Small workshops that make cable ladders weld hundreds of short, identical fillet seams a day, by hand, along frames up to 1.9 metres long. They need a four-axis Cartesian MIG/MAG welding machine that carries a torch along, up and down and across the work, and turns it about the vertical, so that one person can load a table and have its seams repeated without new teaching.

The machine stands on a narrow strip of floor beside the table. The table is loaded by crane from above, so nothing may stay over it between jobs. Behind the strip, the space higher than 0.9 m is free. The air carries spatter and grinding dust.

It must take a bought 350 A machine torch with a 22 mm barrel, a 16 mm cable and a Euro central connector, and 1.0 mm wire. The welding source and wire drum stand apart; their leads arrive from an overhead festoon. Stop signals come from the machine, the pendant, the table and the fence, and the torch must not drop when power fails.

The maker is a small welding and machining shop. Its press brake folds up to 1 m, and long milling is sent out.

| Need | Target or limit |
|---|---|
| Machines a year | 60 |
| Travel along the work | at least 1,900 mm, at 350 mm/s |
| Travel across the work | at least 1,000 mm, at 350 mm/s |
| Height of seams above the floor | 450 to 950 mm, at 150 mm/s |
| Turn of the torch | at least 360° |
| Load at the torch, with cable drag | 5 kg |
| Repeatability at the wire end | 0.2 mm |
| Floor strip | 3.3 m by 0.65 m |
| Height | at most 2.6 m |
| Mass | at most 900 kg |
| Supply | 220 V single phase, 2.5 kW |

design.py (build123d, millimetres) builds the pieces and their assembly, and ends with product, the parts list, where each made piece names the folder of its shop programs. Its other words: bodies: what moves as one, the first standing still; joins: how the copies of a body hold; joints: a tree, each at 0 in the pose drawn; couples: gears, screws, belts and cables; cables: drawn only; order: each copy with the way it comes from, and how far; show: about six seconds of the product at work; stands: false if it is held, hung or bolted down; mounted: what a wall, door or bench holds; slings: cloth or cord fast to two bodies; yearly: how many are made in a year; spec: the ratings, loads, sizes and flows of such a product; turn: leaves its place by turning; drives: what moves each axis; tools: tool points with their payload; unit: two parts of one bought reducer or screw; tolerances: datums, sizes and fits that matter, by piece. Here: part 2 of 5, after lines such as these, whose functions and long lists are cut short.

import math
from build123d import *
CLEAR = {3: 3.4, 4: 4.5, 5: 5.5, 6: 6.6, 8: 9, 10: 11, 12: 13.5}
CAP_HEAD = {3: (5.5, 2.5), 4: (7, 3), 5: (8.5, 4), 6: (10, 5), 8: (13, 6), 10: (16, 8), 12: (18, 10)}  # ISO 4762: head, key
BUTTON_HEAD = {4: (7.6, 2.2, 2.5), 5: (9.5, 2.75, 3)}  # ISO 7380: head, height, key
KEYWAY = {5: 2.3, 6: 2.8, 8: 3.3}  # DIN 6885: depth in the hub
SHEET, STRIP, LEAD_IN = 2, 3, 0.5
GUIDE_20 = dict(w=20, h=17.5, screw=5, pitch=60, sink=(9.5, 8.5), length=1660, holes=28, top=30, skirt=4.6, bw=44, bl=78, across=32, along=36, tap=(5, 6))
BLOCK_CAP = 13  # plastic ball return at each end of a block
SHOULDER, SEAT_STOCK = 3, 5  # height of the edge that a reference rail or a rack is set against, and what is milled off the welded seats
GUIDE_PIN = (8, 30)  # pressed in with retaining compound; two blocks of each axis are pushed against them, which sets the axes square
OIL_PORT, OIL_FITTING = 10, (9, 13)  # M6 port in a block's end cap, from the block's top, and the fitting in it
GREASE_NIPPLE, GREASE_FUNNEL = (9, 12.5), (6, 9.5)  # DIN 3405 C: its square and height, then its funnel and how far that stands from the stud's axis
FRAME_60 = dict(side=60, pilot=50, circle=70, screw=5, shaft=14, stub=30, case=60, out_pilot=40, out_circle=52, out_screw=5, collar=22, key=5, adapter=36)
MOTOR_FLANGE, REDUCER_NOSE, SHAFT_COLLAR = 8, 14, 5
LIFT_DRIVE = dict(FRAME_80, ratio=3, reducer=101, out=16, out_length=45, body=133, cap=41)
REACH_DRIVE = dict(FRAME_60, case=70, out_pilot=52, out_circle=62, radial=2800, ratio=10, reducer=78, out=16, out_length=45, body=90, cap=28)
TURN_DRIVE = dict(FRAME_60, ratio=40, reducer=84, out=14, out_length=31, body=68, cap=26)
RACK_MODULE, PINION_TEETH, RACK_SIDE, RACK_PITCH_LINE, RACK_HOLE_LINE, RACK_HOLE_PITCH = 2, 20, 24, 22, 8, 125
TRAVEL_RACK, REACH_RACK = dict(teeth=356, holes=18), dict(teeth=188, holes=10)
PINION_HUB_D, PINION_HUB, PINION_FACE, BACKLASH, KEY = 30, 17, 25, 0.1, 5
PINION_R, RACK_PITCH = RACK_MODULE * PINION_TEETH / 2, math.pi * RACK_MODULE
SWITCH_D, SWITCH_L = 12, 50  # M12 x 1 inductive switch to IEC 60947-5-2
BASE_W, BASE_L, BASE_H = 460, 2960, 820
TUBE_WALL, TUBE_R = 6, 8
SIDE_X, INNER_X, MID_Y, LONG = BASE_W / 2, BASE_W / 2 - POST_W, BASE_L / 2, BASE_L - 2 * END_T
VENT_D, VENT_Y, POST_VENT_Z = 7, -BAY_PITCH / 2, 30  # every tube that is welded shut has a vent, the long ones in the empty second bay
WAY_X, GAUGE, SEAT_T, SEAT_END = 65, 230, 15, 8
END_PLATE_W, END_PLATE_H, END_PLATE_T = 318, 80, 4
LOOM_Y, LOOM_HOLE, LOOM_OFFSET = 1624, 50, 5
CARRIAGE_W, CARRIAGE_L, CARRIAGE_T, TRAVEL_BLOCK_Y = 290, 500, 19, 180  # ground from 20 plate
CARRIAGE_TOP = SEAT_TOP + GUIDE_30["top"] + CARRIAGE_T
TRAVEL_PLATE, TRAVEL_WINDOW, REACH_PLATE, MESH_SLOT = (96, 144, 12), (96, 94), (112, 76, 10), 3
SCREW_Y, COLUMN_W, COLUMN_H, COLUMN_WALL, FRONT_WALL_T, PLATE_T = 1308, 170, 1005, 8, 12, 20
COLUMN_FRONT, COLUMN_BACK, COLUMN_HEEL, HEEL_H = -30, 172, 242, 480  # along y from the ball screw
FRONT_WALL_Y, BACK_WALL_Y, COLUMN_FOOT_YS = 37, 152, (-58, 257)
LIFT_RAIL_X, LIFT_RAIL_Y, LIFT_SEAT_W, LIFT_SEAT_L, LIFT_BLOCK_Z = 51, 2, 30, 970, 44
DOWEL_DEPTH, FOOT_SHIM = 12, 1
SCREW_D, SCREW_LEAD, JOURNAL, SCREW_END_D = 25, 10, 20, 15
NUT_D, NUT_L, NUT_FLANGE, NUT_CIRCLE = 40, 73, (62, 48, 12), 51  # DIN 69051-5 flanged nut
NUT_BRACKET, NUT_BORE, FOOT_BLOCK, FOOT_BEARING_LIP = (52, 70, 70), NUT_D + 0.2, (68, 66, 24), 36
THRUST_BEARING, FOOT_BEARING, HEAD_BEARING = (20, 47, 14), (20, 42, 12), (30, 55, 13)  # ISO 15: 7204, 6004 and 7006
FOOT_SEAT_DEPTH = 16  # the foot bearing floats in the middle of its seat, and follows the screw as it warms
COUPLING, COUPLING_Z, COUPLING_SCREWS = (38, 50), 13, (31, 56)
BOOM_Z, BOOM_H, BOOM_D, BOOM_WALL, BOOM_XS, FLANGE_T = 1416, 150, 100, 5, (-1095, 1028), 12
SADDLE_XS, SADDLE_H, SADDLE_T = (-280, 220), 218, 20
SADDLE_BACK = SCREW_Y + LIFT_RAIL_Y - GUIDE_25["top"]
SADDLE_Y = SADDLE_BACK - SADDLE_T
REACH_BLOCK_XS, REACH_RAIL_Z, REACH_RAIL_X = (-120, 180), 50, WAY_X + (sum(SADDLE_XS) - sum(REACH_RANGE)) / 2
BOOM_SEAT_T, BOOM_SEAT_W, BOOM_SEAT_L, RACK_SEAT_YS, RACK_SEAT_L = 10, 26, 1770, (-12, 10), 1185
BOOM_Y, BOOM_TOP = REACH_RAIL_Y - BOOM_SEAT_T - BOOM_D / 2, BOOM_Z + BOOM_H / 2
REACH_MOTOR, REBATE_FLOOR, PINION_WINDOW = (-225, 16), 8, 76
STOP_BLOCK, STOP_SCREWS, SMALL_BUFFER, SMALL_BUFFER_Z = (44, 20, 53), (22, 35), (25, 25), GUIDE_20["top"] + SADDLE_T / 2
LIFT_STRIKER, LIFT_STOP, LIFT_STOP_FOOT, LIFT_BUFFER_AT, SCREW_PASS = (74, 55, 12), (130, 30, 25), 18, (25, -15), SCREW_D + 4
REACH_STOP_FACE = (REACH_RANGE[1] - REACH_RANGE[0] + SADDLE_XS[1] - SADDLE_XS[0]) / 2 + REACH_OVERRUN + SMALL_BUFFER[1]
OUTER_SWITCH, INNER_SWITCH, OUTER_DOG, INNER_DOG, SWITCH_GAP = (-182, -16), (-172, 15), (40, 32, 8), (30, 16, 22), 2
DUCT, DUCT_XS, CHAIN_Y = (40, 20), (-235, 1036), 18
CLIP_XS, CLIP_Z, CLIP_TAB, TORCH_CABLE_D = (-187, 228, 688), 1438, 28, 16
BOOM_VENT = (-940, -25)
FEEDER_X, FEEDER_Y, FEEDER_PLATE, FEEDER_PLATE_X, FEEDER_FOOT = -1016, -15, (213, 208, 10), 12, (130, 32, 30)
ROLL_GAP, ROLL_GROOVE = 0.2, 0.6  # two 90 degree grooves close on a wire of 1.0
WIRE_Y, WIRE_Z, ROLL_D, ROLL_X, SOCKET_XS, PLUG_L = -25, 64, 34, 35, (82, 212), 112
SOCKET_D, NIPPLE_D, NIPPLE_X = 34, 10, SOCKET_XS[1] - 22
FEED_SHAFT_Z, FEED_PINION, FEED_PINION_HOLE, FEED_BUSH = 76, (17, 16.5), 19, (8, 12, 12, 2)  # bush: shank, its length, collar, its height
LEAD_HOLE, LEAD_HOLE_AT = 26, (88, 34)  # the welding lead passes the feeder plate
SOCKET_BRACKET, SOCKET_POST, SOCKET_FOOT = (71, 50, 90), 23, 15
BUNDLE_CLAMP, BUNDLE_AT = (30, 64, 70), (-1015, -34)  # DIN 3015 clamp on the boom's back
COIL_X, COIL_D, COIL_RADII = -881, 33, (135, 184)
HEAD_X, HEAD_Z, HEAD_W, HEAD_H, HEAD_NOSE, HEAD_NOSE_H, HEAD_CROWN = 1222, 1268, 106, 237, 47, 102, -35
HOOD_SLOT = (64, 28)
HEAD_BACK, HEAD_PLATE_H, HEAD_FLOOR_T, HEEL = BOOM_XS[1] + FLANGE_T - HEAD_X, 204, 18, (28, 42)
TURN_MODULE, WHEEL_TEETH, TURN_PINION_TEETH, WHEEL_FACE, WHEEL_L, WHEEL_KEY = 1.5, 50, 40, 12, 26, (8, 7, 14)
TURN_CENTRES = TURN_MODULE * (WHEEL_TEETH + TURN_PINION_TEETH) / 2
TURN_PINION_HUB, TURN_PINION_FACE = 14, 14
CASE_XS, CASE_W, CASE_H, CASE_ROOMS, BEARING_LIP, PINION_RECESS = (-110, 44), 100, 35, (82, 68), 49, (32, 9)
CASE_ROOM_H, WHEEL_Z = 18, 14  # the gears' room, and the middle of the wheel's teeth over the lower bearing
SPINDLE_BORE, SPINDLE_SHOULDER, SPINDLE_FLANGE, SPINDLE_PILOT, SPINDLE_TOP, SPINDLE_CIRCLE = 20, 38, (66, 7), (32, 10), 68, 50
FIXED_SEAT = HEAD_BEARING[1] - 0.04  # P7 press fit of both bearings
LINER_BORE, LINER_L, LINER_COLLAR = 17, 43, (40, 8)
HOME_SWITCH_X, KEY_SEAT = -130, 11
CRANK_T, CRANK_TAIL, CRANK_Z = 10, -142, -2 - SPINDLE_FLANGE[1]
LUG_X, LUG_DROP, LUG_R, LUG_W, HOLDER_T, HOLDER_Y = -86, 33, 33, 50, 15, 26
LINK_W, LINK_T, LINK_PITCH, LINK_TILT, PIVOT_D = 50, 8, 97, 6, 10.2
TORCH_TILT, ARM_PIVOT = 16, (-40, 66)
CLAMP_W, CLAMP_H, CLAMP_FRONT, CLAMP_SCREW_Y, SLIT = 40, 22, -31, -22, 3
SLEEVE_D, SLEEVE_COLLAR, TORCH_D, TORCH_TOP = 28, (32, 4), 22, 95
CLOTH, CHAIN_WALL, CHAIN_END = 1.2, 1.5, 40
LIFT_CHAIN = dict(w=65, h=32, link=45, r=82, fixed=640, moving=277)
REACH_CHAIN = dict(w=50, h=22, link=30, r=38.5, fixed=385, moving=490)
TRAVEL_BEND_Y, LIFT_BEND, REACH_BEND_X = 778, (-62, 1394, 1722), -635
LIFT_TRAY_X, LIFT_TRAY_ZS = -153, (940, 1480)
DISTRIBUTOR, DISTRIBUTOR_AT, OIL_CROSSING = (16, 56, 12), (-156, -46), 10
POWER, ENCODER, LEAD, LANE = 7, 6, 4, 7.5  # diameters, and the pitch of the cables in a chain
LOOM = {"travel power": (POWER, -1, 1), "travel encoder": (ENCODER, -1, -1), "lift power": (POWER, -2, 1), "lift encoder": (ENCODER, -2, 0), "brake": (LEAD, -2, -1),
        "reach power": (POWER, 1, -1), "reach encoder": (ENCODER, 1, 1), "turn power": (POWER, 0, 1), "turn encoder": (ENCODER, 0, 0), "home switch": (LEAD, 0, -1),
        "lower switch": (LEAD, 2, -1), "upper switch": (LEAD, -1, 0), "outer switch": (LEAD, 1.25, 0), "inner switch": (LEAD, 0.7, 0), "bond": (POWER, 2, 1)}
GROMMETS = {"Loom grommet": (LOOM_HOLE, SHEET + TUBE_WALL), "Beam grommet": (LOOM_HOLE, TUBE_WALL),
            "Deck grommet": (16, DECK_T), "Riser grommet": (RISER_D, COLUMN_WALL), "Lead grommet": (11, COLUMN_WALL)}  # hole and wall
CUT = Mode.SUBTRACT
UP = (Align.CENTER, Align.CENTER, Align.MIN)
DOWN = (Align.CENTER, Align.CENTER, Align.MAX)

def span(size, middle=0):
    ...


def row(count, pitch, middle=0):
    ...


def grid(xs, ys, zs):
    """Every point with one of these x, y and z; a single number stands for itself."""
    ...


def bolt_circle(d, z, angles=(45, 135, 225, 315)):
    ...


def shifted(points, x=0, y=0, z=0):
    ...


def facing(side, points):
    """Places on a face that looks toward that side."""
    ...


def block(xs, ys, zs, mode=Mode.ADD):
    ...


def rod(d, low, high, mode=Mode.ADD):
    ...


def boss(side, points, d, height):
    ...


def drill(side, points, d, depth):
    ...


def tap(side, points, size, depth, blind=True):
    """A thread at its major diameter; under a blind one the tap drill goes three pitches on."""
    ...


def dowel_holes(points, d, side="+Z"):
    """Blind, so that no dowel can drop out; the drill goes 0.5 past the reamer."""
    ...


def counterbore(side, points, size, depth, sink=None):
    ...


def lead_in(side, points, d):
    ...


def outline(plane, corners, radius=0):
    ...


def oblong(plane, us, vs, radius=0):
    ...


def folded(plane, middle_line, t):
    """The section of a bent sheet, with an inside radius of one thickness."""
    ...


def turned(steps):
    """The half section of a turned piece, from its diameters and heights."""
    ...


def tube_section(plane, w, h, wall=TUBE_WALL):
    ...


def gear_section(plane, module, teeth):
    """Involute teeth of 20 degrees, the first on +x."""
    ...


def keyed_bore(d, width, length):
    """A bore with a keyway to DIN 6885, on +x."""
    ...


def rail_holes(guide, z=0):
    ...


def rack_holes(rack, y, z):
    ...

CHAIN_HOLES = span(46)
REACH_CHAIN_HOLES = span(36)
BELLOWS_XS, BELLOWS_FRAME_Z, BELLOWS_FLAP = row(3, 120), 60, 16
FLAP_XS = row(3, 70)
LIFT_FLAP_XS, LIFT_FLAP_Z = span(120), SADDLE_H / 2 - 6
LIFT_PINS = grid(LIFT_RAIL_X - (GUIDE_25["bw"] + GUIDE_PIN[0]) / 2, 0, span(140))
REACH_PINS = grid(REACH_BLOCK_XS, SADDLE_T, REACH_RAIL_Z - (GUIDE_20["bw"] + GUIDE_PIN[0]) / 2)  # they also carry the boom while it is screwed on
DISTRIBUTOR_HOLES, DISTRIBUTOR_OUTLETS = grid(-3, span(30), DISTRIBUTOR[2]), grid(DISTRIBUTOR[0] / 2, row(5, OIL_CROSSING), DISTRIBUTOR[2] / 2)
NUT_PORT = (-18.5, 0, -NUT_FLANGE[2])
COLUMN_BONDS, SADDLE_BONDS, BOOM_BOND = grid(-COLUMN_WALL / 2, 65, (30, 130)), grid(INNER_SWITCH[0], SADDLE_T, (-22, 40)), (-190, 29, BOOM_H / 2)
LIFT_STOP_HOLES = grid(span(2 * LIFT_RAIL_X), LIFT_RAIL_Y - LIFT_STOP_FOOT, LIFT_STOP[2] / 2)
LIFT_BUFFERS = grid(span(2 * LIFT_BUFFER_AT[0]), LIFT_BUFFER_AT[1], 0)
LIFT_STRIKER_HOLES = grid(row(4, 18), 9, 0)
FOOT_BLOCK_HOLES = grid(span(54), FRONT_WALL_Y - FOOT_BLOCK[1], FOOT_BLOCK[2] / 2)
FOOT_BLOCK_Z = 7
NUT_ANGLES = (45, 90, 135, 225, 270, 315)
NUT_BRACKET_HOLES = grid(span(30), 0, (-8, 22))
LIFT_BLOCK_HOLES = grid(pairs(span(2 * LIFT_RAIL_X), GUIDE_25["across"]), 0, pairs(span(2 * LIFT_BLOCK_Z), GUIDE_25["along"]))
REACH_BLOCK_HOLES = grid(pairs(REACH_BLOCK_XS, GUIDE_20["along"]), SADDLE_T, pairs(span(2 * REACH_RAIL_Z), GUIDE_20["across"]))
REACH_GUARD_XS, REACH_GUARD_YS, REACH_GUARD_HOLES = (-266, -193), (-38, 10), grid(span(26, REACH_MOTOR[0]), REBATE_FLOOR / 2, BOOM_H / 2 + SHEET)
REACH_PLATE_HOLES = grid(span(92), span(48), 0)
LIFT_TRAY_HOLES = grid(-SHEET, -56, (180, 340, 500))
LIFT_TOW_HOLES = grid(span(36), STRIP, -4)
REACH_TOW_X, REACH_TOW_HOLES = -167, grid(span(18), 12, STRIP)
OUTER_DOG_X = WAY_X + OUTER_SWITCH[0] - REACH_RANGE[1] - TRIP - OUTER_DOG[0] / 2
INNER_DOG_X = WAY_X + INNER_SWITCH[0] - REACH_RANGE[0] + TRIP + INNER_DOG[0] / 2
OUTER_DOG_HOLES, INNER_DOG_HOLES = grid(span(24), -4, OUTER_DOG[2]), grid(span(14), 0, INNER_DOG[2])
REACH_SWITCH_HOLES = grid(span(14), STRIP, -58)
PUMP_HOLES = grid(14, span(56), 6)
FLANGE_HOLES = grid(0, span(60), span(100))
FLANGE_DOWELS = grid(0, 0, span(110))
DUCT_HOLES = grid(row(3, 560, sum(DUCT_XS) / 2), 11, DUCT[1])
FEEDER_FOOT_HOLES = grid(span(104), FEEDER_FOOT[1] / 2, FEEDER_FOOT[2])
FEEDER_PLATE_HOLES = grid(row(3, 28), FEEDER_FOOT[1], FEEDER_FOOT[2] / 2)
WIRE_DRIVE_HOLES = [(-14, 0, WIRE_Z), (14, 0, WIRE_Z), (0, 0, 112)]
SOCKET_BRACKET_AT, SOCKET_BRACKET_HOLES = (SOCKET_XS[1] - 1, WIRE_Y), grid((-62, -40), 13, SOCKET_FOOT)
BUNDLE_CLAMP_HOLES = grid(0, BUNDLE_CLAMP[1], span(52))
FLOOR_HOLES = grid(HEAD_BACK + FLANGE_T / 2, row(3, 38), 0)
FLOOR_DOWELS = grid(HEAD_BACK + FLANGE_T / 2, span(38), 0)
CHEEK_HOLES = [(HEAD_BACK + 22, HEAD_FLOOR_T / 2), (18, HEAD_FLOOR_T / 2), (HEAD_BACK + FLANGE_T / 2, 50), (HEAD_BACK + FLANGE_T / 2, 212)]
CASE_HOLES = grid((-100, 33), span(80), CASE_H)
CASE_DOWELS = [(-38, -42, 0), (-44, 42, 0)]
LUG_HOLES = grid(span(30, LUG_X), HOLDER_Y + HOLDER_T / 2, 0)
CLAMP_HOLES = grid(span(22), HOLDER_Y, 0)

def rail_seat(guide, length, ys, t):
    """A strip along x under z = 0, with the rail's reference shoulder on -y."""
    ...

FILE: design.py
def make_foot_bearing_block():
    w, depth, h = FOOT_BLOCK
    with BuildPart() as housing:
        block(span(w), (FRONT_WALL_Y - depth, FRONT_WALL_Y - FOOT_SHIM), (0, h))
        rod(FOOT_BEARING_LIP, 0, h, CUT)
        rod(FOOT_BEARING[1], h - FOOT_SEAT_DEPTH, h, CUT)
        lead_in("+Z", [(0, 0, h)], FOOT_BEARING[1])
        counterbore("-Y", FOOT_BLOCK_HOLES, 6, depth)
    return housing.part


def make_nut_bracket():
    w, depth, h = NUT_BRACKET
    front = SADDLE_BACK - SCREW_Y
    with BuildPart() as bracket:
        block(span(w), (front, front + depth), span(h))
        rod(NUT_BORE, *span(h), CUT)
        lead_in("-Z", [(0, 0, -h / 2)], NUT_BORE)
        tap("-Z", bolt_circle(NUT_CIRCLE, -h / 2, NUT_ANGLES), 6, 15)
        tap("-Y", shifted(NUT_BRACKET_HOLES, y=front), 8, 14)
    return bracket.part


def make_stop_block():
    length, w, h = STOP_BLOCK
    with BuildPart() as stop:
        block((0, length), span(w), (0, h))
        counterbore("+Z", grid(STOP_SCREWS, 0, h), 6, h)
        tap("-X", [(0, 0, SMALL_BUFFER_Z)], 6, 12)
    return stop.part


def make_lift_stop():
    """A bridge over both rail seats, before the ball screw."""
    w, depth, t = LIFT_STOP
    front, step, arch, inner = LIFT_RAIL_Y - depth, LIFT_RAIL_Y - LIFT_STOP_FOOT, LIFT_RAIL_Y - SHOULDER - 1, LIFT_RAIL_X - 11
    half = [(inner + 1, front), (inner + 1, step), (w / 2, step), (w / 2, LIFT_RAIL_Y), (inner, LIFT_RAIL_Y), (inner, arch)]
    with BuildPart() as stop:
        extrude(outline(Plane.XY, half + [(-x, y) for x, y in reversed(half)]), t, dir=(0, 0, 1))
        rod(SCREW_PASS, 0, t, CUT)
        drill("-Y", LIFT_STOP_HOLES, CLEAR[10], LIFT_STOP_FOOT)
        tap("-Z", LIFT_BUFFERS, 6, 12)
    return stop.part


def make_lift_chain_tray():
    left = LIFT_TRAY_X - WAY_X + COLUMN_W / 2 + SHEET / 2
    anchor = (LIFT_BEND[0] - WAY_X + COLUMN_W / 2, 0, LIFT_BEND[2] - LIFT_CHAIN["fixed"] + CHAIN_END / 2 - LIFT_TRAY_ZS[0])
    with BuildPart() as tray:
        extrude(folded(Plane.XY, [(-SHEET / 2, -68), (-SHEET / 2, SHEET / 2), (left, SHEET / 2), (left, 20)], SHEET), LIFT_TRAY_ZS[1] - LIFT_TRAY_ZS[0], dir=(0, 0, 1))
        drill("-X", LIFT_TRAY_HOLES, CLEAR[5], SHEET)
        drill("-Y", shifted(grid(CHAIN_HOLES, 0, 0), *anchor), CLEAR[5], SHEET)
    return tray.part


# ================================================================ saddle
def saddle_rebate():
    x, z = REACH_MOTOR
    return oblong(Plane.XZ.offset(-REBATE_FLOOR), span(REACH_PLATE[1] + 6, x), (z - 60, z + 70), 9)


def make_saddle():
    (x, z), (left, right) = REACH_MOTOR, SADDLE_XS
    notch, ledge = LIFT_STRIKER[0] / 2 + 6, SADDLE_H / 2 - LIFT_STRIKER[2]
    ear = [(COLUMN_W / 2 + 13, BOOM_H / 2), (COLUMN_W / 2, SADDLE_H / 2), (notch, SADDLE_H / 2), (notch, ledge)]
    half = [(right, BOOM_H / 2), *ear, *((-u, v) for u, v in reversed(ear)), (left, BOOM_H / 2)]
    with BuildPart() as saddle:
        extrude(outline(Plane.XZ, half + [(u, -v) for u, v in reversed(half)], 4), SADDLE_T, dir=(0, 1, 0))
        extrude(saddle_rebate(), SADDLE_T, dir=(0, 1, 0), mode=CUT)
        drill("-Y", [(x, 0, z)], PINION_WINDOW, SADDLE_T)
        counterbore("-Y", LIFT_BLOCK_HOLES, 6, SADDLE_T)
        counterbore("-Y", NUT_BRACKET_HOLES, 8, SADDLE_T)
        counterbore("+Y", REACH_BLOCK_HOLES, 5, SADDLE_T)
        drill("-Y", LIFT_PINS, GUIDE_PIN[0], SADDLE_T)
        drill("+Y", REACH_PINS, GUIDE_PIN[0], SADDLE_T)
        tap("-Y", [(x + v, 0, z + u) for u, v, _ in REACH_PLATE_HOLES], 6, REBATE_FLOOR, blind=False)
        tap("-Y", [(INNER_SWITCH[0], 0, INNER_SWITCH[1])], SWITCH_D, SADDLE_T, blind=False)
        tap("-Y", grid(LIFT_FLAP_XS, 0, span(2 * LIFT_FLAP_Z)), 4, 8)
        tap("+Y", shifted(LIFT_TOW_HOLES, LIFT_BEND[0] - WAY_X, SADDLE_T - STRIP) + shifted(REACH_SWITCH_HOLES, OUTER_SWITCH[0], SADDLE_T - STRIP), 5, 10)
        tap("+Y", [(DISTRIBUTOR_AT[0] + u, SADDLE_T, DISTRIBUTOR_AT[1] + v) for u, v, _ in DISTRIBUTOR_HOLES], 4, 10)
        tap("+Y", SADDLE_BONDS, 6, 10)
        tap("+Z", shifted(REACH_TOW_HOLES, REACH_TOW_X, 0, BOOM_H / 2 - STRIP), 5, 10)
        tap("+Z", shifted(REACH_GUARD_HOLES, z=-SHEET), 4, 8)
        for side, edge in zip(("-Z", "+Z"), span(2 * ledge)):
            tap(side, shifted(LIFT_STRIKER_HOLES, z=edge), 6, 16)
    return saddle.part


def make_lift_striker():
    """Reaches from the saddle's edge in between the rails, to the buffers."""
    w, depth, t = LIFT_STRIKER
    with BuildPart() as striker:
        extrude(oblong(Plane.XY, span(w), (0, depth), 2), -t)
        drill("+Z", [(0, SCREW_Y - SADDLE_Y, 0)], SCREW_PASS, t)
        counterbore("+Z", LIFT_STRIKER_HOLES, 6, t)
    return striker.part


def make_reach_guard():
    """Closes the gap between boom and saddle over the reach pinion and beside it."""
    (x, end), (front, back), z = REACH_GUARD_XS, REACH_GUARD_YS, (BOOM_H + SHEET) / 2
    with BuildPart() as guard:
        extrude(folded(Plane.XZ.offset(-front), [(x, 1), (x, z), (end, z)], SHEET), back - front, dir=(0, 1, 0))
        block(span(5 * SHEET, x), (-0.5, back), (0, z + SHEET), CUT)  # the leg hangs before the saddle's face
        block(span(SHEET, x), (front, -10), span(BOOM_SEAT_W + 4, REACH_RAIL_Z), CUT)  # the upper rail runs through
        drill("+Z", REACH_GUARD_HOLES, CLEAR[4], SHEET)
    return guard.part


def make_reach_motor_plate():
    length, w, t = REACH_PLATE
    with BuildPart() as plate:
        extrude(oblong(Plane.XY, span(length), span(w), 6), -t)
        rod(REACH_DRIVE["out_pilot"], -t, 0, CUT)
        lead_in("+Z", [(0, 0, 0)], REACH_DRIVE["out_pilot"])
        drill("-Z", bolt_circle(REACH_DRIVE["out_circle"], -t), CLEAR[5], t)
        with BuildSketch():  # slots that set the mesh
            with Locations(*REACH_PLATE_HOLES):
                SlotCenterToCenter(MESH_SLOT, CLEAR[6])
        extrude(amount=-t, mode=CUT)
    return plate.part


def make_lift_chain_bracket():
    out = LIFT_BEND[1] - LIFT_CHAIN["r"] - LIFT_CHAIN["h"] / 2 - SADDLE_BACK
    z = LIFT_BEND[2] - LIFT_CHAIN["moving"] + CHAIN_END / 2 - BOOM_Z
    with BuildPart() as bracket:
        extrude(folded(Plane.YZ, [(STRIP / 2, -16), (STRIP / 2, 18), (out - STRIP / 2, 18), (out - STRIP / 2, z + CHAIN_END / 2)], STRIP), 32, both=True)
        drill("+Y", LIFT_TOW_HOLES, CLEAR[5], STRIP)
        drill("+Y", grid(CHAIN_HOLES, out, z), CLEAR[5], STRIP)
    return bracket.part


def make_reach_chain_bracket():
    top, y = 2 * REACH_CHAIN["r"], BOOM_Y + CHAIN_Y - SADDLE_Y
    x = REACH_BEND_X + REACH_CHAIN["moving"] - CHAIN_END / 2 - WAY_X - REACH_TOW_X
    with BuildPart() as bracket:
        extrude(folded(Plane.YZ, [(22, STRIP / 2), (-5, STRIP / 2), (-5, top - STRIP / 2), (y, top - STRIP / 2)], STRIP), 17, both=True)
        block((x - CHAIN_END / 2, 17), span(REACH_CHAIN["w"], y), (top - STRIP, top))
        drill("+Z", REACH_TOW_HOLES, CLEAR[5], STRIP)
        drill("+Z", shifted(grid(x, REACH_CHAIN_HOLES, top), y=y), CLEAR[5], STRIP)
    return bracket.part


def make_reach_switch_bracket():
    with BuildPart() as bracket:
        extrude(folded(Plane.YZ, [(STRIP / 2, -48), (STRIP / 2, -92.5), (-50, -92.5)], STRIP), 15, both=True)
        drill("+Y", REACH_SWITCH_HOLES, CLEAR[5], STRIP)
        tap("-Z", [(0, OUTER_SWITCH[1] - SADDLE_T, -94)], SWITCH_D, STRIP, blind=False)
    return bracket.part


# ================================================================ boom
def make_boom():
    with BuildPart() as boom:
        extrude(tube_section(Plane.YZ.offset(BOOM_XS[0]), BOOM_D, BOOM_H, BOOM_WALL), BOOM_XS[1] - BOOM_XS[0])
        tap("-Y", grid(CLIP_XS, -BOOM_D / 2, CLIP_Z + CLIP_TAB - BOOM_Z), 5, BOOM_WALL, blind=False)
        tap("+Z", shifted(grid(REACH_BEND_X + REACH_CHAIN["fixed"] - CHAIN_END / 2, REACH_CHAIN_HOLES, BOOM_H / 2), y=CHAIN_Y), 5, BOOM_WALL, blind=False)
        tap("+Z", shifted(DUCT_HOLES, 0, CHAIN_Y, BOOM_H / 2 - DUCT[1]), 4, BOOM_WALL, blind=False)
        tap("+Z", shifted(FEEDER_FOOT_HOLES, FEEDER_X, FEEDER_Y + FEEDER_PLATE[2] / 2, BOOM_H / 2 - FEEDER_FOOT[2]), 5, BOOM_WALL, blind=False)
        tap("+Z", shifted(SOCKET_BRACKET_HOLES, FEEDER_X + SOCKET_BRACKET_AT[0], FEEDER_Y + SOCKET_BRACKET_AT[1], BOOM_H / 2 - SOCKET_FOOT), 5, BOOM_WALL, blind=False)
        tap("+Y", shifted(BUNDLE_CLAMP_HOLES, BUNDLE_AT[0], BOOM_D / 2 - BUNDLE_CLAMP[1], BUNDLE_AT[1]), 6, BOOM_WALL, blind=False)
        tap("+Y", [(INNER_DOG_X + x, BOOM_D / 2, INNER_SWITCH[1]) for x, _, _ in INNER_DOG_HOLES], 5, BOOM_WALL, blind=False)
        drill("-Y", [(BOOM_VENT[0], -BOOM_D / 2, BOOM_VENT[1])], VENT_D, BOOM_WALL)
        tap("+Z", [BOOM_BOND], 6, BOOM_WALL, blind=False)
    return boom.part


def make_reach_seat():
    with BuildPart() as seat:
        rail_seat(GUIDE_20, BOOM_SEAT_L, span(BOOM_SEAT_W), BOOM_SEAT_T)
        tap("+Z", grid([way * (REACH_STOP_FACE + x) for way in (-1, 1) for x in STOP_SCREWS], 0, 0), 6, BOOM_SEAT_T, blind=False)
        tap("-Y", [(REACH_RAIL_X - OUTER_DOG_X + x, -BOOM_SEAT_W / 2, y) for x, y, _ in OUTER_DOG_HOLES], 4, 9)
    return seat.part


def make_rack_seat():
    with BuildPart() as seat:
        block(span(RACK_SEAT_L), RACK_SEAT_YS, (-BOOM_SEAT_T, 0))
        block(span(RACK_SEAT_L), (RACK_SEAT_YS[0], -RACK_HOLE_LINE), (0, SHOULDER))
        tap("+Z", rack_holes(REACH_RACK, 0, 0), 6, BOOM_SEAT_T, blind=False)
    return seat.part


def make_outer_dog():
    """Hangs under the lower rail seat."""
    length, w, t = OUTER_DOG
    with BuildPart() as dog:
        block(span(length), (-8, w - 8), (0, t))
        drill("+Z", OUTER_DOG_HOLES, CLEAR[4], t)
    return dog.part


def make_inner_dog():
    with BuildPart() as dog:
        Box(*INNER_DOG, align=UP)
        counterbore("+Z", INNER_DOG_HOLES, 5, INNER_DOG[2])
    return dog.part


def make_boom_flange():
    with BuildPart() as flange:
        extrude(oblong(Plane.YZ, span(BOOM_D), span(BOOM_H), TUBE_R), FLANGE_T)
        tap("-X", FLANGE_HOLES, 8, FLANGE_T, blind=False)
        drill("-X", FLANGE_DOWELS, 10, FLANGE_T)
    return flange.part


def make_cable_duct():
    w, h = DUCT
    with BuildPart() as duct:
        block(DUCT_XS, span(w), (0, h))
        block(DUCT_XS, span(w - 2 * SHEET), (0, h - SHEET), CUT)
        drill("+Z", DUCT_HOLES, CLEAR[4], SHEET)
    return duct.part


def make_feeder_foot():
    """Insulates too: no screw that enters the boom comes near the live wire drive."""
    length, depth, h = FEEDER_FOOT
    with BuildPart() as foot:
        block(span(length), (0, depth), (0, h))
        drill("+Z", FEEDER_FOOT_HOLES, CLEAR[5], h)
        drill("+Y", FEEDER_PLATE_HOLES, CLEAR[4], depth)
    return foot.part


def make_feeder_plate():
    """Insulates the live wire drive from the boom and, with the bushes and the plastic pinion, from its gearmotor."""
    w, h, t = FEEDER_PLATE
    with BuildPart() as plate:
        extrude(oblong(Plane.XZ, span(w, FEEDER_PLATE_X), (0, h), 3), t / 2, both=True)
        drill("-Y", grid(span(w - 24, FEEDER_PLATE_X), -t / 2, h - 14), 9, t)
        drill("-Y", shifted(WIRE_DRIVE_HOLES, y=-t / 2), FEED_BUSH[0] + 0.2, t)
        drill("-Y", [(0, -t / 2, FEED_SHAFT_Z)], FEED_PINION_HOLE, t)
        drill("-Y", [(LEAD_HOLE_AT[0], -t / 2, LEAD_HOLE_AT[1])], LEAD_HOLE, t)
        tap("-Y", [(x, -t / 2, z) for x, _, z in FEEDER_PLATE_HOLES], 4, t, blind=False)
    return plate.part


def socket_bracket_outline():
    length, _, h = SOCKET_BRACKET
    with BuildSketch(Plane.XZ) as sketch:
        Polygon((0, 0), (0, h), (-SOCKET_POST, h), (-SOCKET_POST, SOCKET_FOOT), (-length, SOCKET_FOOT), (-length, 0), align=None)
        fillet(sketch.vertices().sort_by_distance((-SOCKET_POST, SOCKET_FOOT))[0], 9)
    return sketch.sketch


def make_socket_bracket():
    """Carries the live socket at its plug end; the notch holds the gas nipple, so that the socket can't unscrew."""
    _, w, h = SOCKET_BRACKET
    with BuildPart() as bracket:
        extrude(socket_bracket_outline(), w / 2, both=True)
        drill("+X", [(0, 0, WIRE_Z)], SOCKET_D + 0.2, SOCKET_POST)
        with BuildSketch(Plane.XY.offset(h)):
            SlotCenterPoint((-SOCKET_POST, 0), (NIPPLE_X - SOCKET_BRACKET_AT[0], 0), NIPPLE_D)
        extrude(amount=WIRE_Z - h, mode=CUT)
        drill("+Z", SOCKET_BRACKET_HOLES, CLEAR[5], SOCKET_FOOT)
    return bracket.part


# ================================================================ head
def make_head_plate():
    with BuildPart() as plate:
        block((0, FLANGE_T), span(HEAD_W), (0, HEAD_PLATE_H))
        drill("-X", shifted(FLANGE_HOLES, z=BOOM_Z - HEAD_Z - HEAD_FLOOR_T), CLEAR[8], FLANGE_T)
        tap("-Z", shifted(FLOOR_HOLES, -HEAD_BACK), 6, 15)
        drill("-X", shifted(FLANGE_DOWELS, z=BOOM_Z - HEAD_Z - HEAD_FLOOR_T), 10, FLANGE_T)
        dowel_holes(shifted(FLOOR_DOWELS, -HEAD_BACK), 5, "-Z")
        for side, y in zip(("-Y", "+Y"), span(HEAD_W)):
            tap(side, [(x - HEAD_BACK, y, z - HEAD_FLOOR_T) for x, z in CHEEK_HOLES[2:]], 4, 8)
    return plate.part


def make_head_gusset():
    with BuildPart() as gusset:
        extrude(outline(Plane.XZ, [(0, 0), (0, HEEL[1]), (-3, HEEL[1]), (-HEEL[0], 3), (-HEEL[0], 0)]), FLANGE_T / 2, both=True)
    return gusset.part


def make_head_floor():
    t = HEAD_FLOOR_T
    with BuildPart() as floor:
        block((HEAD_BACK - HEEL[0], CASE_XS[1]), span(HEAD_W), (0, t))
        rod(BEARING_LIP, 0, t, CUT)
        rod(FIXED_SEAT, 0, HEAD_BEARING[2], CUT)
        lead_in("-Z", [(0, 0, 0)], FIXED_SEAT)
        drill("+Z", [(-TURN_CENTRES, 0, t)], *PINION_RECESS)
        drill("-Z", FLOOR_HOLES, CLEAR[6], t)
        tap("-Z", shifted(CASE_HOLES, z=-CASE_H), 6, t, blind=False)
        dowel_holes(shifted(CASE_DOWELS + FLOOR_DOWELS, z=t), 5)
        tap("-Z", [(HOME_SWITCH_X, 0, 0)], SWITCH_D, t, blind=False)
        for side, y in zip(("-Y", "+Y"), span(HEAD_W)):
            tap(side, [(x, y, z) for x, z in CHEEK_HOLES[:2]], 4, 8)
    return floor.part


def make_gear_case():
    """Holds the upper bearing and the reducer at the gears' centre distance."""
    motor = (-TURN_CENTRES, 0, 0)
    with BuildPart() as case:
        extrude(oblong(Plane.XY, CASE_XS, span(CASE_W), 5), CASE_H)
        drill("-Z", [(0, 0, 0)], CASE_ROOMS[0], CASE_ROOM_H)
        drill("-Z", [motor], CASE_ROOMS[1], CASE_ROOM_H)
        rod(BEARING_LIP, 0, CASE_H, CUT)
        rod(FIXED_SEAT, CASE_H - HEAD_BEARING[2], CASE_H, CUT)
        lead_in("+Z", [(0, 0, CASE_H)], FIXED_SEAT)
        drill("-Z", [motor], FRAME_60["out_pilot"], CASE_H)
        lead_in("+Z", shifted([motor], z=CASE_H), FRAME_60["out_pilot"])
        counterbore("-Z", shifted(bolt_circle(FRAME_60["out_circle"], CASE_ROOM_H), *motor), 5, CASE_H - CASE_ROOM_H)
        drill("+Z", CASE_HOLES, CLEAR[6], CASE_H)
        drill("-Z", CASE_DOWELS, 5, CASE_H)
    return case.part


def spindle_keyway():  # to DIN 6885
    with BuildSketch(Plane.YZ.offset(KEY_SEAT)) as sketch:
        with Locations((0, HEAD_BEARING[2] + WHEEL_Z)):
            SlotOverall(WHEEL_KEY[2], WHEEL_KEY[0], rotation=90)
    return sketch.sketch


def make_spindle():
    """The hollow shaft of the torch axis; the torch cable hangs through it."""
    seat, c = HEAD_BEARING[0], LEAD_IN
    pilot, end, face = SPINDLE_PILOT[0] - 0.04, CRANK_Z - SPINDLE_PILOT[1], CRANK_Z + SPINDLE_FLANGE[1]
    thread = HEAD_FLOOR_T + CASE_H
    with BuildPart() as spindle:
        revolve(turned([(SPINDLE_BORE, end), (pilot - 2 * c, end), (pilot, end + c), (pilot, CRANK_Z), (SPINDLE_FLANGE[0], CRANK_Z), (SPINDLE_FLANGE[0], face),
                        (SPINDLE_SHOULDER, face), (SPINDLE_SHOULDER, 0), (seat, 0), (seat, thread - 1), (seat - 2.4, thread - 1), (seat - 2.4, thread + 3),
                        (seat, thread + 3), (seat, SPINDLE_TOP - 1), (seat - 2, SPINDLE_TOP), (SPINDLE_BORE, SPINDLE_TOP)]), Axis.Z)  # M30 x 1.5 for a GUK locknut
        extrude(spindle_keyway(), seat / 2, mode=CUT)
        tap("-Z", bolt_circle(SPINDLE_CIRCLE, CRANK_Z), 5, SPINDLE_FLANGE[1], blind=False)
    return spindle.part


def make_cable_liner():
    """One in each end of the spindle: the torch cable touches only plastic, and leaves by a flared mouth."""
    (collar, h), d, c = LINER_COLLAR, SPINDLE_BORE + 0.08, LEAD_IN
    with BuildPart() as liner:
        revolve(turned([(LINER_BORE + 2 * c, -LINER_L), (d - 2 * c, -LINER_L), (d, c - LINER_L), (d, 0), (collar, 0), (collar, h), (LINER_BORE + 11, h),
                        (LINER_BORE + 5, h - 2), (LINER_BORE + 2, h - 4.5), (LINER_BORE, -2), (LINER_BORE, c - LINER_L)]), Axis.Z)
    return liner.part


def make_spindle_gear():
    with BuildPart() as gear:
        rod(SPINDLE_SHOULDER + 2, 0, WHEEL_L)
        extrude(gear_section(Plane.XY.offset(WHEEL_Z), TURN_MODULE, WHEEL_TEETH), WHEEL_FACE / 2, both=True)
        keyed_bore(HEAD_BEARING[0] + 0.02, WHEEL_KEY[0], WHEEL_L)
    return gear.part


def make_turn_pinion():
    with BuildPart() as pinion:
        rod(PINION_HUB_D, 0, TURN_PINION_HUB)
        extrude(gear_section(Plane.XY.offset(TURN_PINION_HUB), TURN_MODULE, TURN_PINION_TEETH), TURN_PINION_FACE, dir=(0, 0, 1))
        keyed_bore(TURN_DRIVE["out"], KEY, TURN_PINION_HUB + TURN_PINION_FACE)
    return pinion.part


HEAD_OUTLINE = [(HEAD_NOSE, 0), (HEAD_NOSE, HEAD_NOSE_H), (HEAD_CROWN, HEAD_H), (HEAD_BACK, HEAD_H)]


def make_head_cheek():
    with BuildPart() as cheek:
        extrude(outline(Plane.XZ, HEAD_OUTLINE + [(HEAD_BACK, 0)], 2 * SHEET), SHEET / 2, both=True)
        drill("-Y", [(x, -SHEET / 2, z) for x, z in CHEEK_HOLES], CLEAR[4], SHEET)
    return cheek.part


def hood_entry():
    """Where the torch axis meets the hood's slope, in the middle of the sheet."""
    slope = Vector(HEAD_CROWN - HEAD_NOSE, 0, HEAD_H - HEAD_NOSE_H).normalized()
    knee = Vector(HEAD_NOSE - SHEET / 2, 0, HEAD_NOSE_H - SHEET / 2)
    return Plane(knee + slope * (knee.X / -slope.X), x_dir=slope, z_dir=(slope.Z, 0, -slope.X))


def make_head_hood():
    """Welded between the cheeks; the torch cable enters through the slot in its slope."""
    middle = [(x - SHEET / 2 * (x > HEAD_BACK), z - SHEET / 2 * (z > 0)) for x, z in HEAD_OUTLINE]
    with BuildPart() as hood:
        extrude(folded(Plane.XZ, middle, SHEET), HEAD_W / 2, both=True)
        with BuildSketch(hood_entry()):
            SlotOverall(*HOOD_SLOT)
        extrude(amount=3 * SHEET, both=True, mode=CUT)
    return hood.part


# ================================================================ torch holder
def make_crank():
    r, back = SPINDLE_FLANGE[0] / 2, HOLDER_Y + HOLDER_T + 3
    with BuildPart() as crank:
        extrude(outline(Plane.XY, [(r, -r), (r, r), (-45, back), (CRANK_TAIL, back), (CRANK_TAIL, -12), (-r, -r)], 14), CRANK_T, dir=(0, 0, -1))
        rod(SPINDLE_PILOT[0], -CRANK_T, 0, CUT)
        lead_in("+Z", [(0, 0, 0)], SPINDLE_PILOT[0])
        drill("+Z", bolt_circle(SPINDLE_CIRCLE, 0), CLEAR[5], CRANK_T)
        counterbore("+Z", LUG_HOLES, 6, CRANK_T, 5)
    return crank.part

def make_lug():
    with BuildPart() as lug:
        with BuildSketch(Plane.XZ):
            Circle(LUG_R - 1)
            Rectangle(LUG_W, LUG_DROP, align=(Align.CENTER, Align.MIN))
        extrude(amount=HOLDER_T / 2, both=True)
        drill("-Y", [(0, -HOLDER_T / 2, 0)], PIVOT_D, HOLDER_T)
        tap("+Z", [(x - LUG_X, 0, LUG_DROP) for x, _, _ in LUG_HOLES], 6, 13)
    return lug.part


def make_holder_link():
    with BuildPart() as link:
        with BuildSketch(Plane.XZ):
            RectangleRounded(LINK_W, 2 * LINK_PITCH + 36, 18)
        extrude(amount=LINK_T / 2, both=True)
        drill("-Y", grid(0, -LINK_T / 2, row(3, LINK_PITCH)), PIVOT_D, LINK_T)
    return link.part


def make_link_spacer():
    with BuildPart() as spacer:
        rod(22, 0, HOLDER_T)
        rod(PIVOT_D, 0, HOLDER_T, CUT)
    return spacer.part


def make_torch_arm():
    x, z = ARM_PIVOT
    with BuildPart() as arm:
        extrude(outline(Plane.XZ, [(-24, -12), (19, -12), (19, 14), (8, 30), (8, z + 16), (x - 16, z + 16), (x - 16, z - 16), (-24, z - 20)], 7), HOLDER_T, dir=(0, 1, 0))
        drill("-Y", [(x, 0, z)], PIVOT_D, HOLDER_T)
        drill("-Y", shifted(CLAMP_HOLES, y=-HOLDER_Y), CLEAR[5], HOLDER_T)
        drill("-Y", [(0, 0, 0)], CLEAR[6], HOLDER_T)  # way to the index screw
    return arm.part


def clamp_outline():
    return oblong(Plane.XY, span(CLAMP_W), (CLAMP_FRONT, HOLDER_Y), 3)


def make_torch_clamp():
    jaw = (CLAMP_W - SLIT) / 2
    with BuildPart() as clamp:
        extrude(clamp_outline(), CLAMP_H / 2, both=True)
        rod(SLEEVE_D, *span(CLAMP_H), CUT)
        lead_in("+Z", [(0, 0, CLAMP_H / 2)], SLEEVE_D)
        block(span(SLIT), (CLAMP_FRONT, 0), span(CLAMP_H), CUT)
        drill("-X", [(-CLAMP_W / 2, CLAMP_SCREW_Y, 0)], CLEAR[8], jaw)
        tap("+X", [(CLAMP_W / 2, CLAMP_SCREW_Y, 0)], 8, jaw, blind=False)
        tap("+Y", CLAMP_HOLES, 5, 11.5)
        tap("+Y", [(0, HOLDER_Y, 0)], 6, HOLDER_Y, blind=False)  # for the index screw
    return clamp.part


def make_insulating_sleeve():
    d, top = SLEEVE_D - 0.04, CLAMP_H / 2 + SLEEVE_COLLAR[1]
    with BuildPart() as sleeve:
        revolve(turned([(TORCH_D, -CLAMP_H / 2), (d - 2 * LEAD_IN, -CLAMP_H / 2), (d, LEAD_IN - CLAMP_H / 2), (d, CLAMP_H / 2),
                        (SLEEVE_COLLAR[0], CLAMP_H / 2), (SLEEVE_COLLAR[0], top), (TORCH_D, top)]), Axis.Z)
        block(span(SLIT), (-SLEEVE_D, 0), span(2 * top), CUT)
        drill("+Y", [(0, SLEEVE_D / 2, 0)], CLEAR[6], SLEEVE_D / 2)
    return sleeve.part


# ================================================================ bought parts
def make_screw(standard, size, length):
    with BuildPart() as screw:
        if standard == "ISO4762":
            (d, key), h = CAP_HEAD[size], size
            head = [(d, 0), (d, 0.9 * h), (d - 0.2 * h, h)]
        else:
            d, h, key = BUTTON_HEAD[size]
            head = [(d, 0), (d, 0.15 * h), (0.8 * d, 0.65 * h), (0.45 * d, h)]
        revolve(turned([(0, -length), (size - 1, -length), (size, 0.5 - length), (size, 0), *head, (0, h)]), Axis.Z)
        with BuildSketch(Plane.XY.offset(h)):
            RegularPolygon(key / 2, 6, major_radius=False)
        extrude(amount=-0.55 * h, mode=CUT)
    return screw.part


def make_set_screw(size, length, key, depth):
    with BuildPart() as screw:
        revolve(turned([(0, -length), (size - 1, -length), (size, 0.5 - length), (size, 0), (0, 0)]), Axis.Z)
        with BuildSketch():
            RegularPolygon(key / 2, 6, major_radius=False)
        extrude(amount=-depth, mode=CUT)
    return screw.part


def make_grommet(hole, wall, cables=()):
    """Open, or a seal that closes on each of these cables (diameter, x, y); drawn as squeezed in place."""
    bore, lip = 0 if cables else hole - 4, hole + 3
    with BuildPart() as grommet:
        revolve(turned([(bore, 2), (lip, 2), (lip, 0), (hole, 0), (hole, -wall), (hole + 2, -wall), (hole, -wall - 2), (bore, -wall - 2)]), Axis.Z)
        for d, x, y in cables:
            drill("+Z", [(x, y, 2)], d, wall + 4)
    return grommet.part


def make_beam_grommet():
    return make_grommet(*GROMMETS["Beam grommet"], [(d, u * LANE, -LOOM_OFFSET - v * LANE) for d, u, v in LOOM.values()])


def make_boom_plug():  # its oversize ribs are drawn as a plain wall
    with BuildPart() as plug:
        extrude(oblong(Plane.YZ, span(BOOM_D), span(BOOM_H), TUBE_R), -STRIP)
        for inset, mode in ((BOOM_WALL - 0.02, Mode.ADD), (BOOM_WALL + 2, CUT)):
            extrude(oblong(Plane.YZ, span(BOOM_D - 2 * inset), span(BOOM_H - 2 * inset), 4), 20, mode=mode)
    return plug.part


def make_foot_shim():
    """Peeled until the foot bearing is in line with the rails."""
    with BuildPart() as shim:
        block(span(FOOT_BLOCK[0]), (FRONT_WALL_Y - FOOT_SHIM, FRONT_WALL_Y), (0, FOOT_BLOCK[2]))
        drill("-Y", FOOT_BLOCK_HOLES, CLEAR[6], FOOT_BLOCK[1])
    return shim.part


def make_hood_trim():
    length, w = HOOD_SLOT
    with BuildPart() as trim:
        for grow, low, t, mode in ((0, -SHEET / 2, SHEET, Mode.ADD), (4, SHEET / 2, 1, Mode.ADD), (2, -SHEET / 2 - 1, 1, Mode.ADD), (-4, -SHEET, 2 * SHEET, CUT)):
            with BuildSketch(Plane.XY.offset(low)):
                SlotOverall(length + grow, w + grow)
            extrude(amount=t, mode=mode)
    return trim.part


def make_ring(bore, d, h):
    with BuildPart() as ring:
        rod(d, 0, h)
        rod(bore, 0, h, CUT)
    return ring.part


def make_nut(size, flats, h, collar=0):
    with BuildPart() as nut:
        with BuildSketch():
            RegularPolygon(flats / 2, 6, major_radius=False)
        extrude(amount=h)
        rod(flats - 1, 0, h + collar)
        rod(size, 0, h + collar, CUT)
    return nut.part


def make_locknut(size, d, h):
    with BuildPart() as nut:
        revolve(turned([(size, 0), (d - 6, 0), (d, 2), (d, h), (size, h)]), Axis.Z)
        with PolarLocations(d / 2, 4):
            Box(4, 5, h, align=UP, mode=CUT)
    return nut.part


def make_dowel(d, length):
    with BuildPart() as dowel:
        rod(d, 0, length)
        chamfer(dowel.edges().filter_by(GeomType.CIRCLE), d / 10)
    return dowel.part


def make_bearing_ring(bearing, outer):
    bore, d, w = bearing
    part = bore + (d - bore) / 3
    return make_ring(part + 0.1, d, w) if outer else make_ring(bore, part, w)


def make_key(w, h, length):
    with BuildPart() as key:
        with BuildSketch(Plane.YZ):
            SlotOverall(length, w, rotation=90)
        extrude(amount=h)
    return key.part


def rail_section(guide, play=0.0):
    w, h = guide["w"] / 2 + play, guide["h"]
    half = [(w, 0), (w, 0.3 * h), (w - 3, 0.3 * h + 2), (w - 3, 0.7 * h - 2), (w, 0.7 * h), (w, h - 1.5), (w - 1.5, h + play)]
    return outline(Plane.YZ, half + [(-y, z) for y, z in reversed(half)])


def make_rail(guide):
    with BuildPart() as rail:
        extrude(rail_section(guide), guide["length"] / 2, both=True)
        drill("+Z", rail_holes(guide, guide["h"]), guide["screw"] + 1, guide["h"])
        drill("+Z", rail_holes(guide, guide["h"]), *guide["sink"])
    return rail.part


def block_holes(guide):
    return grid(span(guide["along"]), span(guide["across"]), guide["top"])


def oil_port(guide):
    return [(guide["bl"] / 2, 0, max(guide["top"] - OIL_PORT, guide["h"] + 6.5))]


def make_guide_block(guide):
    with BuildPart() as runner:
        block(span(guide["bl"] - 2 * BLOCK_CAP), span(guide["bw"]), (guide["skirt"], guide["top"]))
        block(span(guide["bl"]), span(guide["bw"] - 2), (guide["skirt"], guide["top"] - 1))  # ball returns and wipers
        extrude(rail_section(guide, 0.04), guide["bl"], both=True, mode=CUT)
        drill("+Z", block_holes(guide), *guide["tap"])
        drill("+X", oil_port(guide), 6, 6)
    return runner.part


def make_rack(rack):
    """Along x with its back on y = 0, and a gap at its middle."""
    m, length, lean = RACK_MODULE, rack["teeth"] * RACK_PITCH, math.tan(math.radians(20))
    root, tip = RACK_PITCH / 4 + 1.25 * m * lean, RACK_PITCH / 4 - m * lean
    low, high = RACK_PITCH_LINE - 1.25 * m, RACK_PITCH_LINE + m
    teeth = [p for x in row(rack["teeth"], RACK_PITCH) for p in ((x - root, low), (x - tip, high), (x + tip, high), (x + root, low))]
    with BuildPart() as bar:
        extrude(outline(Plane.XY, [(-length / 2, 0), (-length / 2, low), *teeth, (length / 2, low), (length / 2, 0)]), RACK_SIDE, dir=(0, 0, 1))
        counterbore("+Z", rack_holes(rack, RACK_HOLE_LINE, RACK_SIDE), 6, RACK_SIDE, 7)
    return bar.part


def motor_sockets(drive):
    """Where the power and the encoder cable plug in, on the motor's +x side."""
    return [(drive["side"] / 2 + 12, 0, drive["body"] - 16), (drive["side"] / 2 + 4, 0, drive["body"] + 13)]


def make_servo(drive):
    side, body = drive["side"], drive["body"]
    with BuildPart() as servo:
        extrude(oblong(Plane.XY, span(side), span(side), 4), body)
        with BuildSketch(Plane.XY.offset(MOTOR_FLANGE)):
            with GridLocations(side, side, 2, 2):
                RectangleRounded(0.36 * side, 0.36 * side, 5)
        extrude(amount=body, mode=CUT)
        rod(0.82 * side, body, body + drive["cap"])
        fillet(servo.edges().sort_by(Axis.Z)[-1], 4)
        with BuildSketch(Plane.XY.offset(body / 3)):  # seam of the end shield
            Rectangle(side, side)
            Rectangle(side - 2, side - 2, mode=CUT)
        extrude(amount=2, mode=CUT)
        for x, _, z in motor_sockets(drive):
            block((0, x), span(24), span(16, z))
        rod(drive["pilot"], -3, 0)
        rod(drive["shaft"] + 0.1, -3, body + 8, CUT)
        rod(0.55 * side + 1, 14, body - 14, CUT)
        drill("-Z", bolt_circle(drive["circle"], 0), CLEAR[drive["screw"]], MOTOR_FLANGE)
    return servo.part


def make_rotor(drive):
    with BuildPart() as rotor:
        rod(drive["shaft"], -drive["stub"], drive["body"] + 6)
        rod(0.55 * drive["side"], 14.1, drive["body"] - 14.1)
        block((0, drive["shaft"] / 2 + 2), span(KEY), (2 - drive["stub"], -8))
    return rotor.part


def make_reducer_nose(drive):
    with BuildPart() as nose:
        rod(drive["case"], 0, REDUCER_NOSE)
        rod(drive["out_pilot"] - 0.02, -3, 0)
        rod(drive["collar"] + 0.1, -3, REDUCER_NOSE, CUT)
        drill("-Z", bolt_circle(drive["out_circle"], 0), drive["out_screw"], 12)
    return nose.part


def make_reducer_ring(drive):
    with BuildPart() as ring:
        rod(drive["case"] - 4, REDUCER_NOSE, drive["reducer"] - drive["adapter"])
        rod(drive["case"] - 20, REDUCER_NOSE, drive["reducer"], CUT)
    return ring.part


def make_reducer_adapter(drive):
    top = drive["reducer"]
    with BuildPart() as adapter:
        extrude(oblong(Plane.XY.offset(top), span(drive["side"]), span(drive["side"]), 5), -drive["adapter"])
        rod(drive["shaft"] + 14.1, 0, top, CUT)
        rod(drive["pilot"] + 0.04, top - 4, top, CUT)
        drill("+Z", bolt_circle(drive["circle"], top), drive["screw"], 14)
    return adapter.part


def make_reducer_input(drive):
    top, low = drive["reducer"], drive["reducer"] - drive["adapter"]
    with BuildPart() as hub:
        rod(drive["shaft"] + 14, low - 4, top - 5)
        rod(drive["shaft"] + 20, low - 4, low - 0.1)
        rod(drive["shaft"], top - drive["stub"] - 1, top, CUT)
        block((0, drive["shaft"] / 2 + KEYWAY[KEY]), span(KEY), (top - drive["stub"], top), CUT)
    return hub.part


def make_reducer_output(drive):
    end = -drive["out_length"]
    with BuildPart() as shaft:
        rod(drive["case"] - 22, REDUCER_NOSE + 0.1, drive["reducer"] - drive["adapter"] - 4.1)  # planet carrier
        rod(drive["collar"], -SHAFT_COLLAR, REDUCER_NOSE + 1)
        rod(drive["out"], end, 0)
        block((0, drive["out"] / 2 + KEYWAY[drive["key"]] - 0.3), span(drive["key"]), (end + 3, -SHAFT_COLLAR - 4))
        rod(5, end, end + 14, CUT)
    return shaft.part


SCREW_LOW = FOOT_BLOCK_Z + FOOT_BLOCK[2] - 2
THRUST_Z = COLUMN_H + PLATE_T - 2 * THRUST_BEARING[2]


def make_ball_screw():
    with BuildPart() as screw:
        rod(SCREW_D, SCREW_LOW, THRUST_Z)  # ball track
        rod(JOURNAL, SCREW_LOW - FOOT_BEARING[2] - 3, THRUST_Z + 42)
        rod(SCREW_END_D, THRUST_Z, THRUST_Z + 71)
        block((0, SCREW_END_D / 2 + 2), span(KEY), (THRUST_Z + 52, THRUST_Z + 69))
    return screw.part


def make_ball_nut():
    d, flats, t = NUT_FLANGE
    with BuildPart() as nut:
        rod(d, -t, 0)
        block(span(flats), span(d), (-t, 0), Mode.INTERSECT)
        rod(NUT_D, 0, NUT_L)
        rod(SCREW_D + 0.1, -t, NUT_L, CUT)
        drill("+Z", bolt_circle(NUT_CIRCLE, 0, NUT_ANGLES), CLEAR[6], t)
        drill("-Z", [NUT_PORT], 6, 6)
    return nut.part


def make_coupling():
    d, length = COUPLING
    with BuildPart() as coupling:
        revolve(turned([(SCREW_END_D, 0), (d, 0), (d, 21), (d - 6, 21), (d - 6, 27), (d, 27), (d, length), (LIFT_DRIVE["out"], length),
                        (LIFT_DRIVE["out"], 26), (10, 26), (10, 22), (SCREW_END_D, 22)]), Axis.Z)
        block((0, SCREW_END_D / 2 + KEYWAY[KEY]), span(KEY), (0, 22), CUT)
        block((0, LIFT_DRIVE["out"] / 2 + KEYWAY[KEY]), span(KEY), (26, length), CUT)
    return coupling.part


def make_buffer(d, h, stud):
    with BuildPart() as buffer:
        rod(d, 0, h)
        fillet(buffer.edges().sort_by(Axis.Z)[-1], d / 8)
        rod(stud, -10, 0)
    return buffer.part


def make_switch():
    """The sensing face is on z = 0, the lead at the top."""
    with BuildPart() as switch:
        rod(SWITCH_D, 0, SWITCH_L - 8)
        rod(9, 0, SWITCH_L)
    return switch.part


def make_travel_bellows():
    """From the end plate along +y to the carriage, with its origin on the base's top."""
    length, folds = MID_Y - CARRIAGE_L / 2 - SEAT_END, 56
    top, half = CARRIAGE_TOP - BASE_H, END_PLATE_W / 2
    sections = []
    for k in range(folds + 1):
        x, z = half - 8 * (k % 2), top - 2 - 12 * (k % 2)
        side = [(x - CLOTH, z - CLOTH), (x - CLOTH, 22), (x, 22), (x, z)]
        sections.append(outline(Plane.XZ.offset(-END_PLATE_T - k * (length - END_PLATE_T - SHEET) / folds), side + [(-u, v) for u, v in reversed(side)]))
    with BuildPart() as bellows:
        loft(sections, ruled=True)
        block(span(END_PLATE_W), (0, END_PLATE_T), (top - 26, top - 2))
        block(span(END_PLATE_W), (length - SHEET, length), (top - 18, top - 2))
        block(span(170), (length - SHEET, length), (top - 2, top))
        block(span(170), (length - SHEET, length + BELLOWS_FLAP), (top, top + SHEET))
        drill("-Y", grid(BELLOWS_XS, 0, BELLOWS_FRAME_Z), CLEAR[4], END_PLATE_T)
        drill("+Z", grid(FLAP_XS, length + BELLOWS_FLAP / 2, top + SHEET), CLEAR[4], SHEET)
    return bellows.part


def make_lift_bellows(end):
    """From the saddle's edge up to the column's end, with its origin on the saddle's face."""
    start, back, folds = SADDLE_H / 2, SCREW_Y + COLUMN_FRONT - SADDLE_Y, 36
    pleats = [(back - SHEET - 16 * (k % 2), start + SHEET + k * (end - BELLOWS_FLAP - start - SHEET) / folds) for k in range(folds + 1)]
    with BuildPart() as bellows:
        extrude(outline(Plane.YZ, pleats + [(y + 1.5, z) for y, z in reversed(pleats)]), COLUMN_W / 2, both=True)
        block(span(COLUMN_W), (back - SHEET, back), (end - BELLOWS_FLAP, end))
        block(span(COLUMN_W), (-SHEET, back - 0.5), (start, start + SHEET))
        block(span(COLUMN_W), (-SHEET, 0), (start - 12, start))
        drill("-Y", grid(LIFT_FLAP_XS, -SHEET, LIFT_FLAP_Z) + grid(span(COLUMN_W - COLUMN_WALL), back - SHEET, end - BELLOWS_FLAP / 2), CLEAR[4], SHEET)
    return bellows.part


def make_drag_chain(chain, holes, towed_inside):
    """A closed chain as one strand, simplified: the bend lies round the origin, the fixed run along +x under it and the moving run over it."""
    w, h, r, link = (chain[k] for k in ("w", "h", "r", "link"))

    def band(thick):
        with BuildSketch(Plane.XZ) as sketch:
            with BuildLine():
                Line((chain["fixed"], -r), (0, -r))
                ThreePointArc((0, -r), (-r, 0), (0, r))
                Line((0, r), (chain["moving"], r))
            trace(line_width=thick)
        return sketch.sketch

    bend_links = round(math.pi * r / link)
    seams = [Pos(x, 0, z) for z, run in ((-r, "fixed"), (r, "moving")) for x in range(link, chain[run] - CHAIN_END - 5, link)]
    seams += [Rot(0, -180 * k / bend_links, 0) * Pos(0, 0, r) for k in range(bend_links + 1)]
    with BuildPart() as strand:
        extrude(band(h - 3), w / 2 - 1.5, both=True)
        for y in row(3, w / 2 - 4):  # the side links, and the rib along the covers
            extrude(band(h - 0.6).moved(Pos(0, y, 0)), 2.5, both=True)
        with Locations(*seams):  # each link laps over the next
            Box(link / 4, w, h)
        for z, run in ((-r, "fixed"), (r, "moving")):
            block((chain[run] - CHAIN_END, chain[run]), span(w), span(h, z))
        extrude(band(h - 2 * CHAIN_WALL - 2), w / 2 - CHAIN_WALL - 1, both=True, mode=CUT)
        for z, run, way in ((-r, "fixed", 1), (r, "moving", 1 if towed_inside else -1)):  # open end brackets
            floor = z - way * (h / 2 - SHEET)
            block((chain[run] - CHAIN_END + 3, chain[run]), span(w - 2 * SHEET), (floor, z + way * h), CUT)
            drill("+Z" if way > 0 else "-Z", grid(chain[run] - CHAIN_END / 2, holes, floor), CLEAR[5], SHEET)
    return strand.part


def make_oil_pump():
    with BuildPart() as pump:
        block((-22, 24), span(70), (0, 6))
        block((-22, 22), span(40), (0, 56))
        boss("+Y", [(-40, -12, 42)], 76, 50)  # reservoir
        fillet(pump.edges().filter_by(GeomType.CIRCLE).sort_by(Axis.Y)[-1], 6)
        boss("-Y", grid(-4, -20, (22, 44)), 12, 8)  # outlets
        boss("+Z", [(12, -12, 56)], 8, 40)  # stroke adjuster and its knob
        boss("+Z", [(12, -12, 94)], 18, 16)
        boss("+Z", [(-12, 8, 56)], 14, 58)  # plunger and hand lever
        extrude(folded(Plane.XZ.offset(-8), [(-30, 108), (-7, 116), (10, 148)], 6), 8, both=True)
        drill("+Z", PUMP_HOLES, CLEAR[5], 6)
    return pump.part


def make_oil_distributor():
    """The inlet is on top, the five metered outlets on +x."""
    with BuildPart() as distributor:
        Box(*DISTRIBUTOR, align=UP)
        boss("+X", DISTRIBUTOR_OUTLETS, 8, 4)
        boss("+Z", [(0, 0, DISTRIBUTOR[2])], 8, 4)
        drill("+Z", DISTRIBUTOR_HOLES, CLEAR[4], DISTRIBUTOR[2])
    return distributor.part


def make_oil_fitting(*steps):
    """An M6 stud under a hexagon."""
    with BuildPart() as fitting:
        with BuildSketch():
            RegularPolygon(4, 6, major_radius=False)
        extrude(amount=3)
        revolve(turned([(0, -5), (6, -5), (6, 3), *steps, (0, steps[-1][1])]), Axis.Z)
    return fitting.part


def make_grease_nipple():
    """Angled, so that a pointed nozzle reaches it between boom and saddle, from above or below."""
    (side, h), (d, out) = GREASE_NIPPLE, GREASE_FUNNEL
    with BuildPart() as nipple:
        Box(side, side, h, align=UP)
        rod(6, -5, 0)
        boss("+Y", [(0, 0, h - side / 2)], d, out)
        with Locations(*facing("+Y", [(0, out, h - side / 2)])):
            Cone(1, d / 2 - 0.5, 1.5, align=DOWN, mode=CUT)
    return nipple.part


def make_bundle_clamp():
    """Its two halves are drawn as one."""
    length, h, w = BUNDLE_CLAMP
    with BuildPart() as clamp:
        extrude(oblong(Plane.XZ, span(length), span(w), 5), h, dir=(0, 1, 0))
        drill("+X", [(length / 2, h / 2, 0)], COIL_D, length)
        drill("+Y", BUNDLE_CLAMP_HOLES, CLEAR[6], h)
    return clamp.part


def make_cable_clip():
    r = TORCH_CABLE_D / 2 + 1
    with BuildPart() as clip:
        boss("+X", [(-6, -r - 1.5, -CLIP_TAB)], 2 * r + 3, 12)
        block(span(12), (-SHEET, 0), (-CLIP_TAB, 7))
        drill("+X", [(6, -r - 1.5, -CLIP_TAB)], 2 * r, 12)
        drill("-Y", [(0, -SHEET, 0)], CLEAR[5], SHEET)
    return clip.part


ROLLS = grid(span(2 * ROLL_X), WIRE_Y + 7, span(ROLL_D + ROLL_GAP, WIRE_Z))
POWER_STUD, GAS_INLET = (30, 0, 50), (-66, 0, SOCKET_XS[1] - SOCKET_XS[0] - 30)
TENSIONERS = grid(span(144), WIRE_Y, 112)
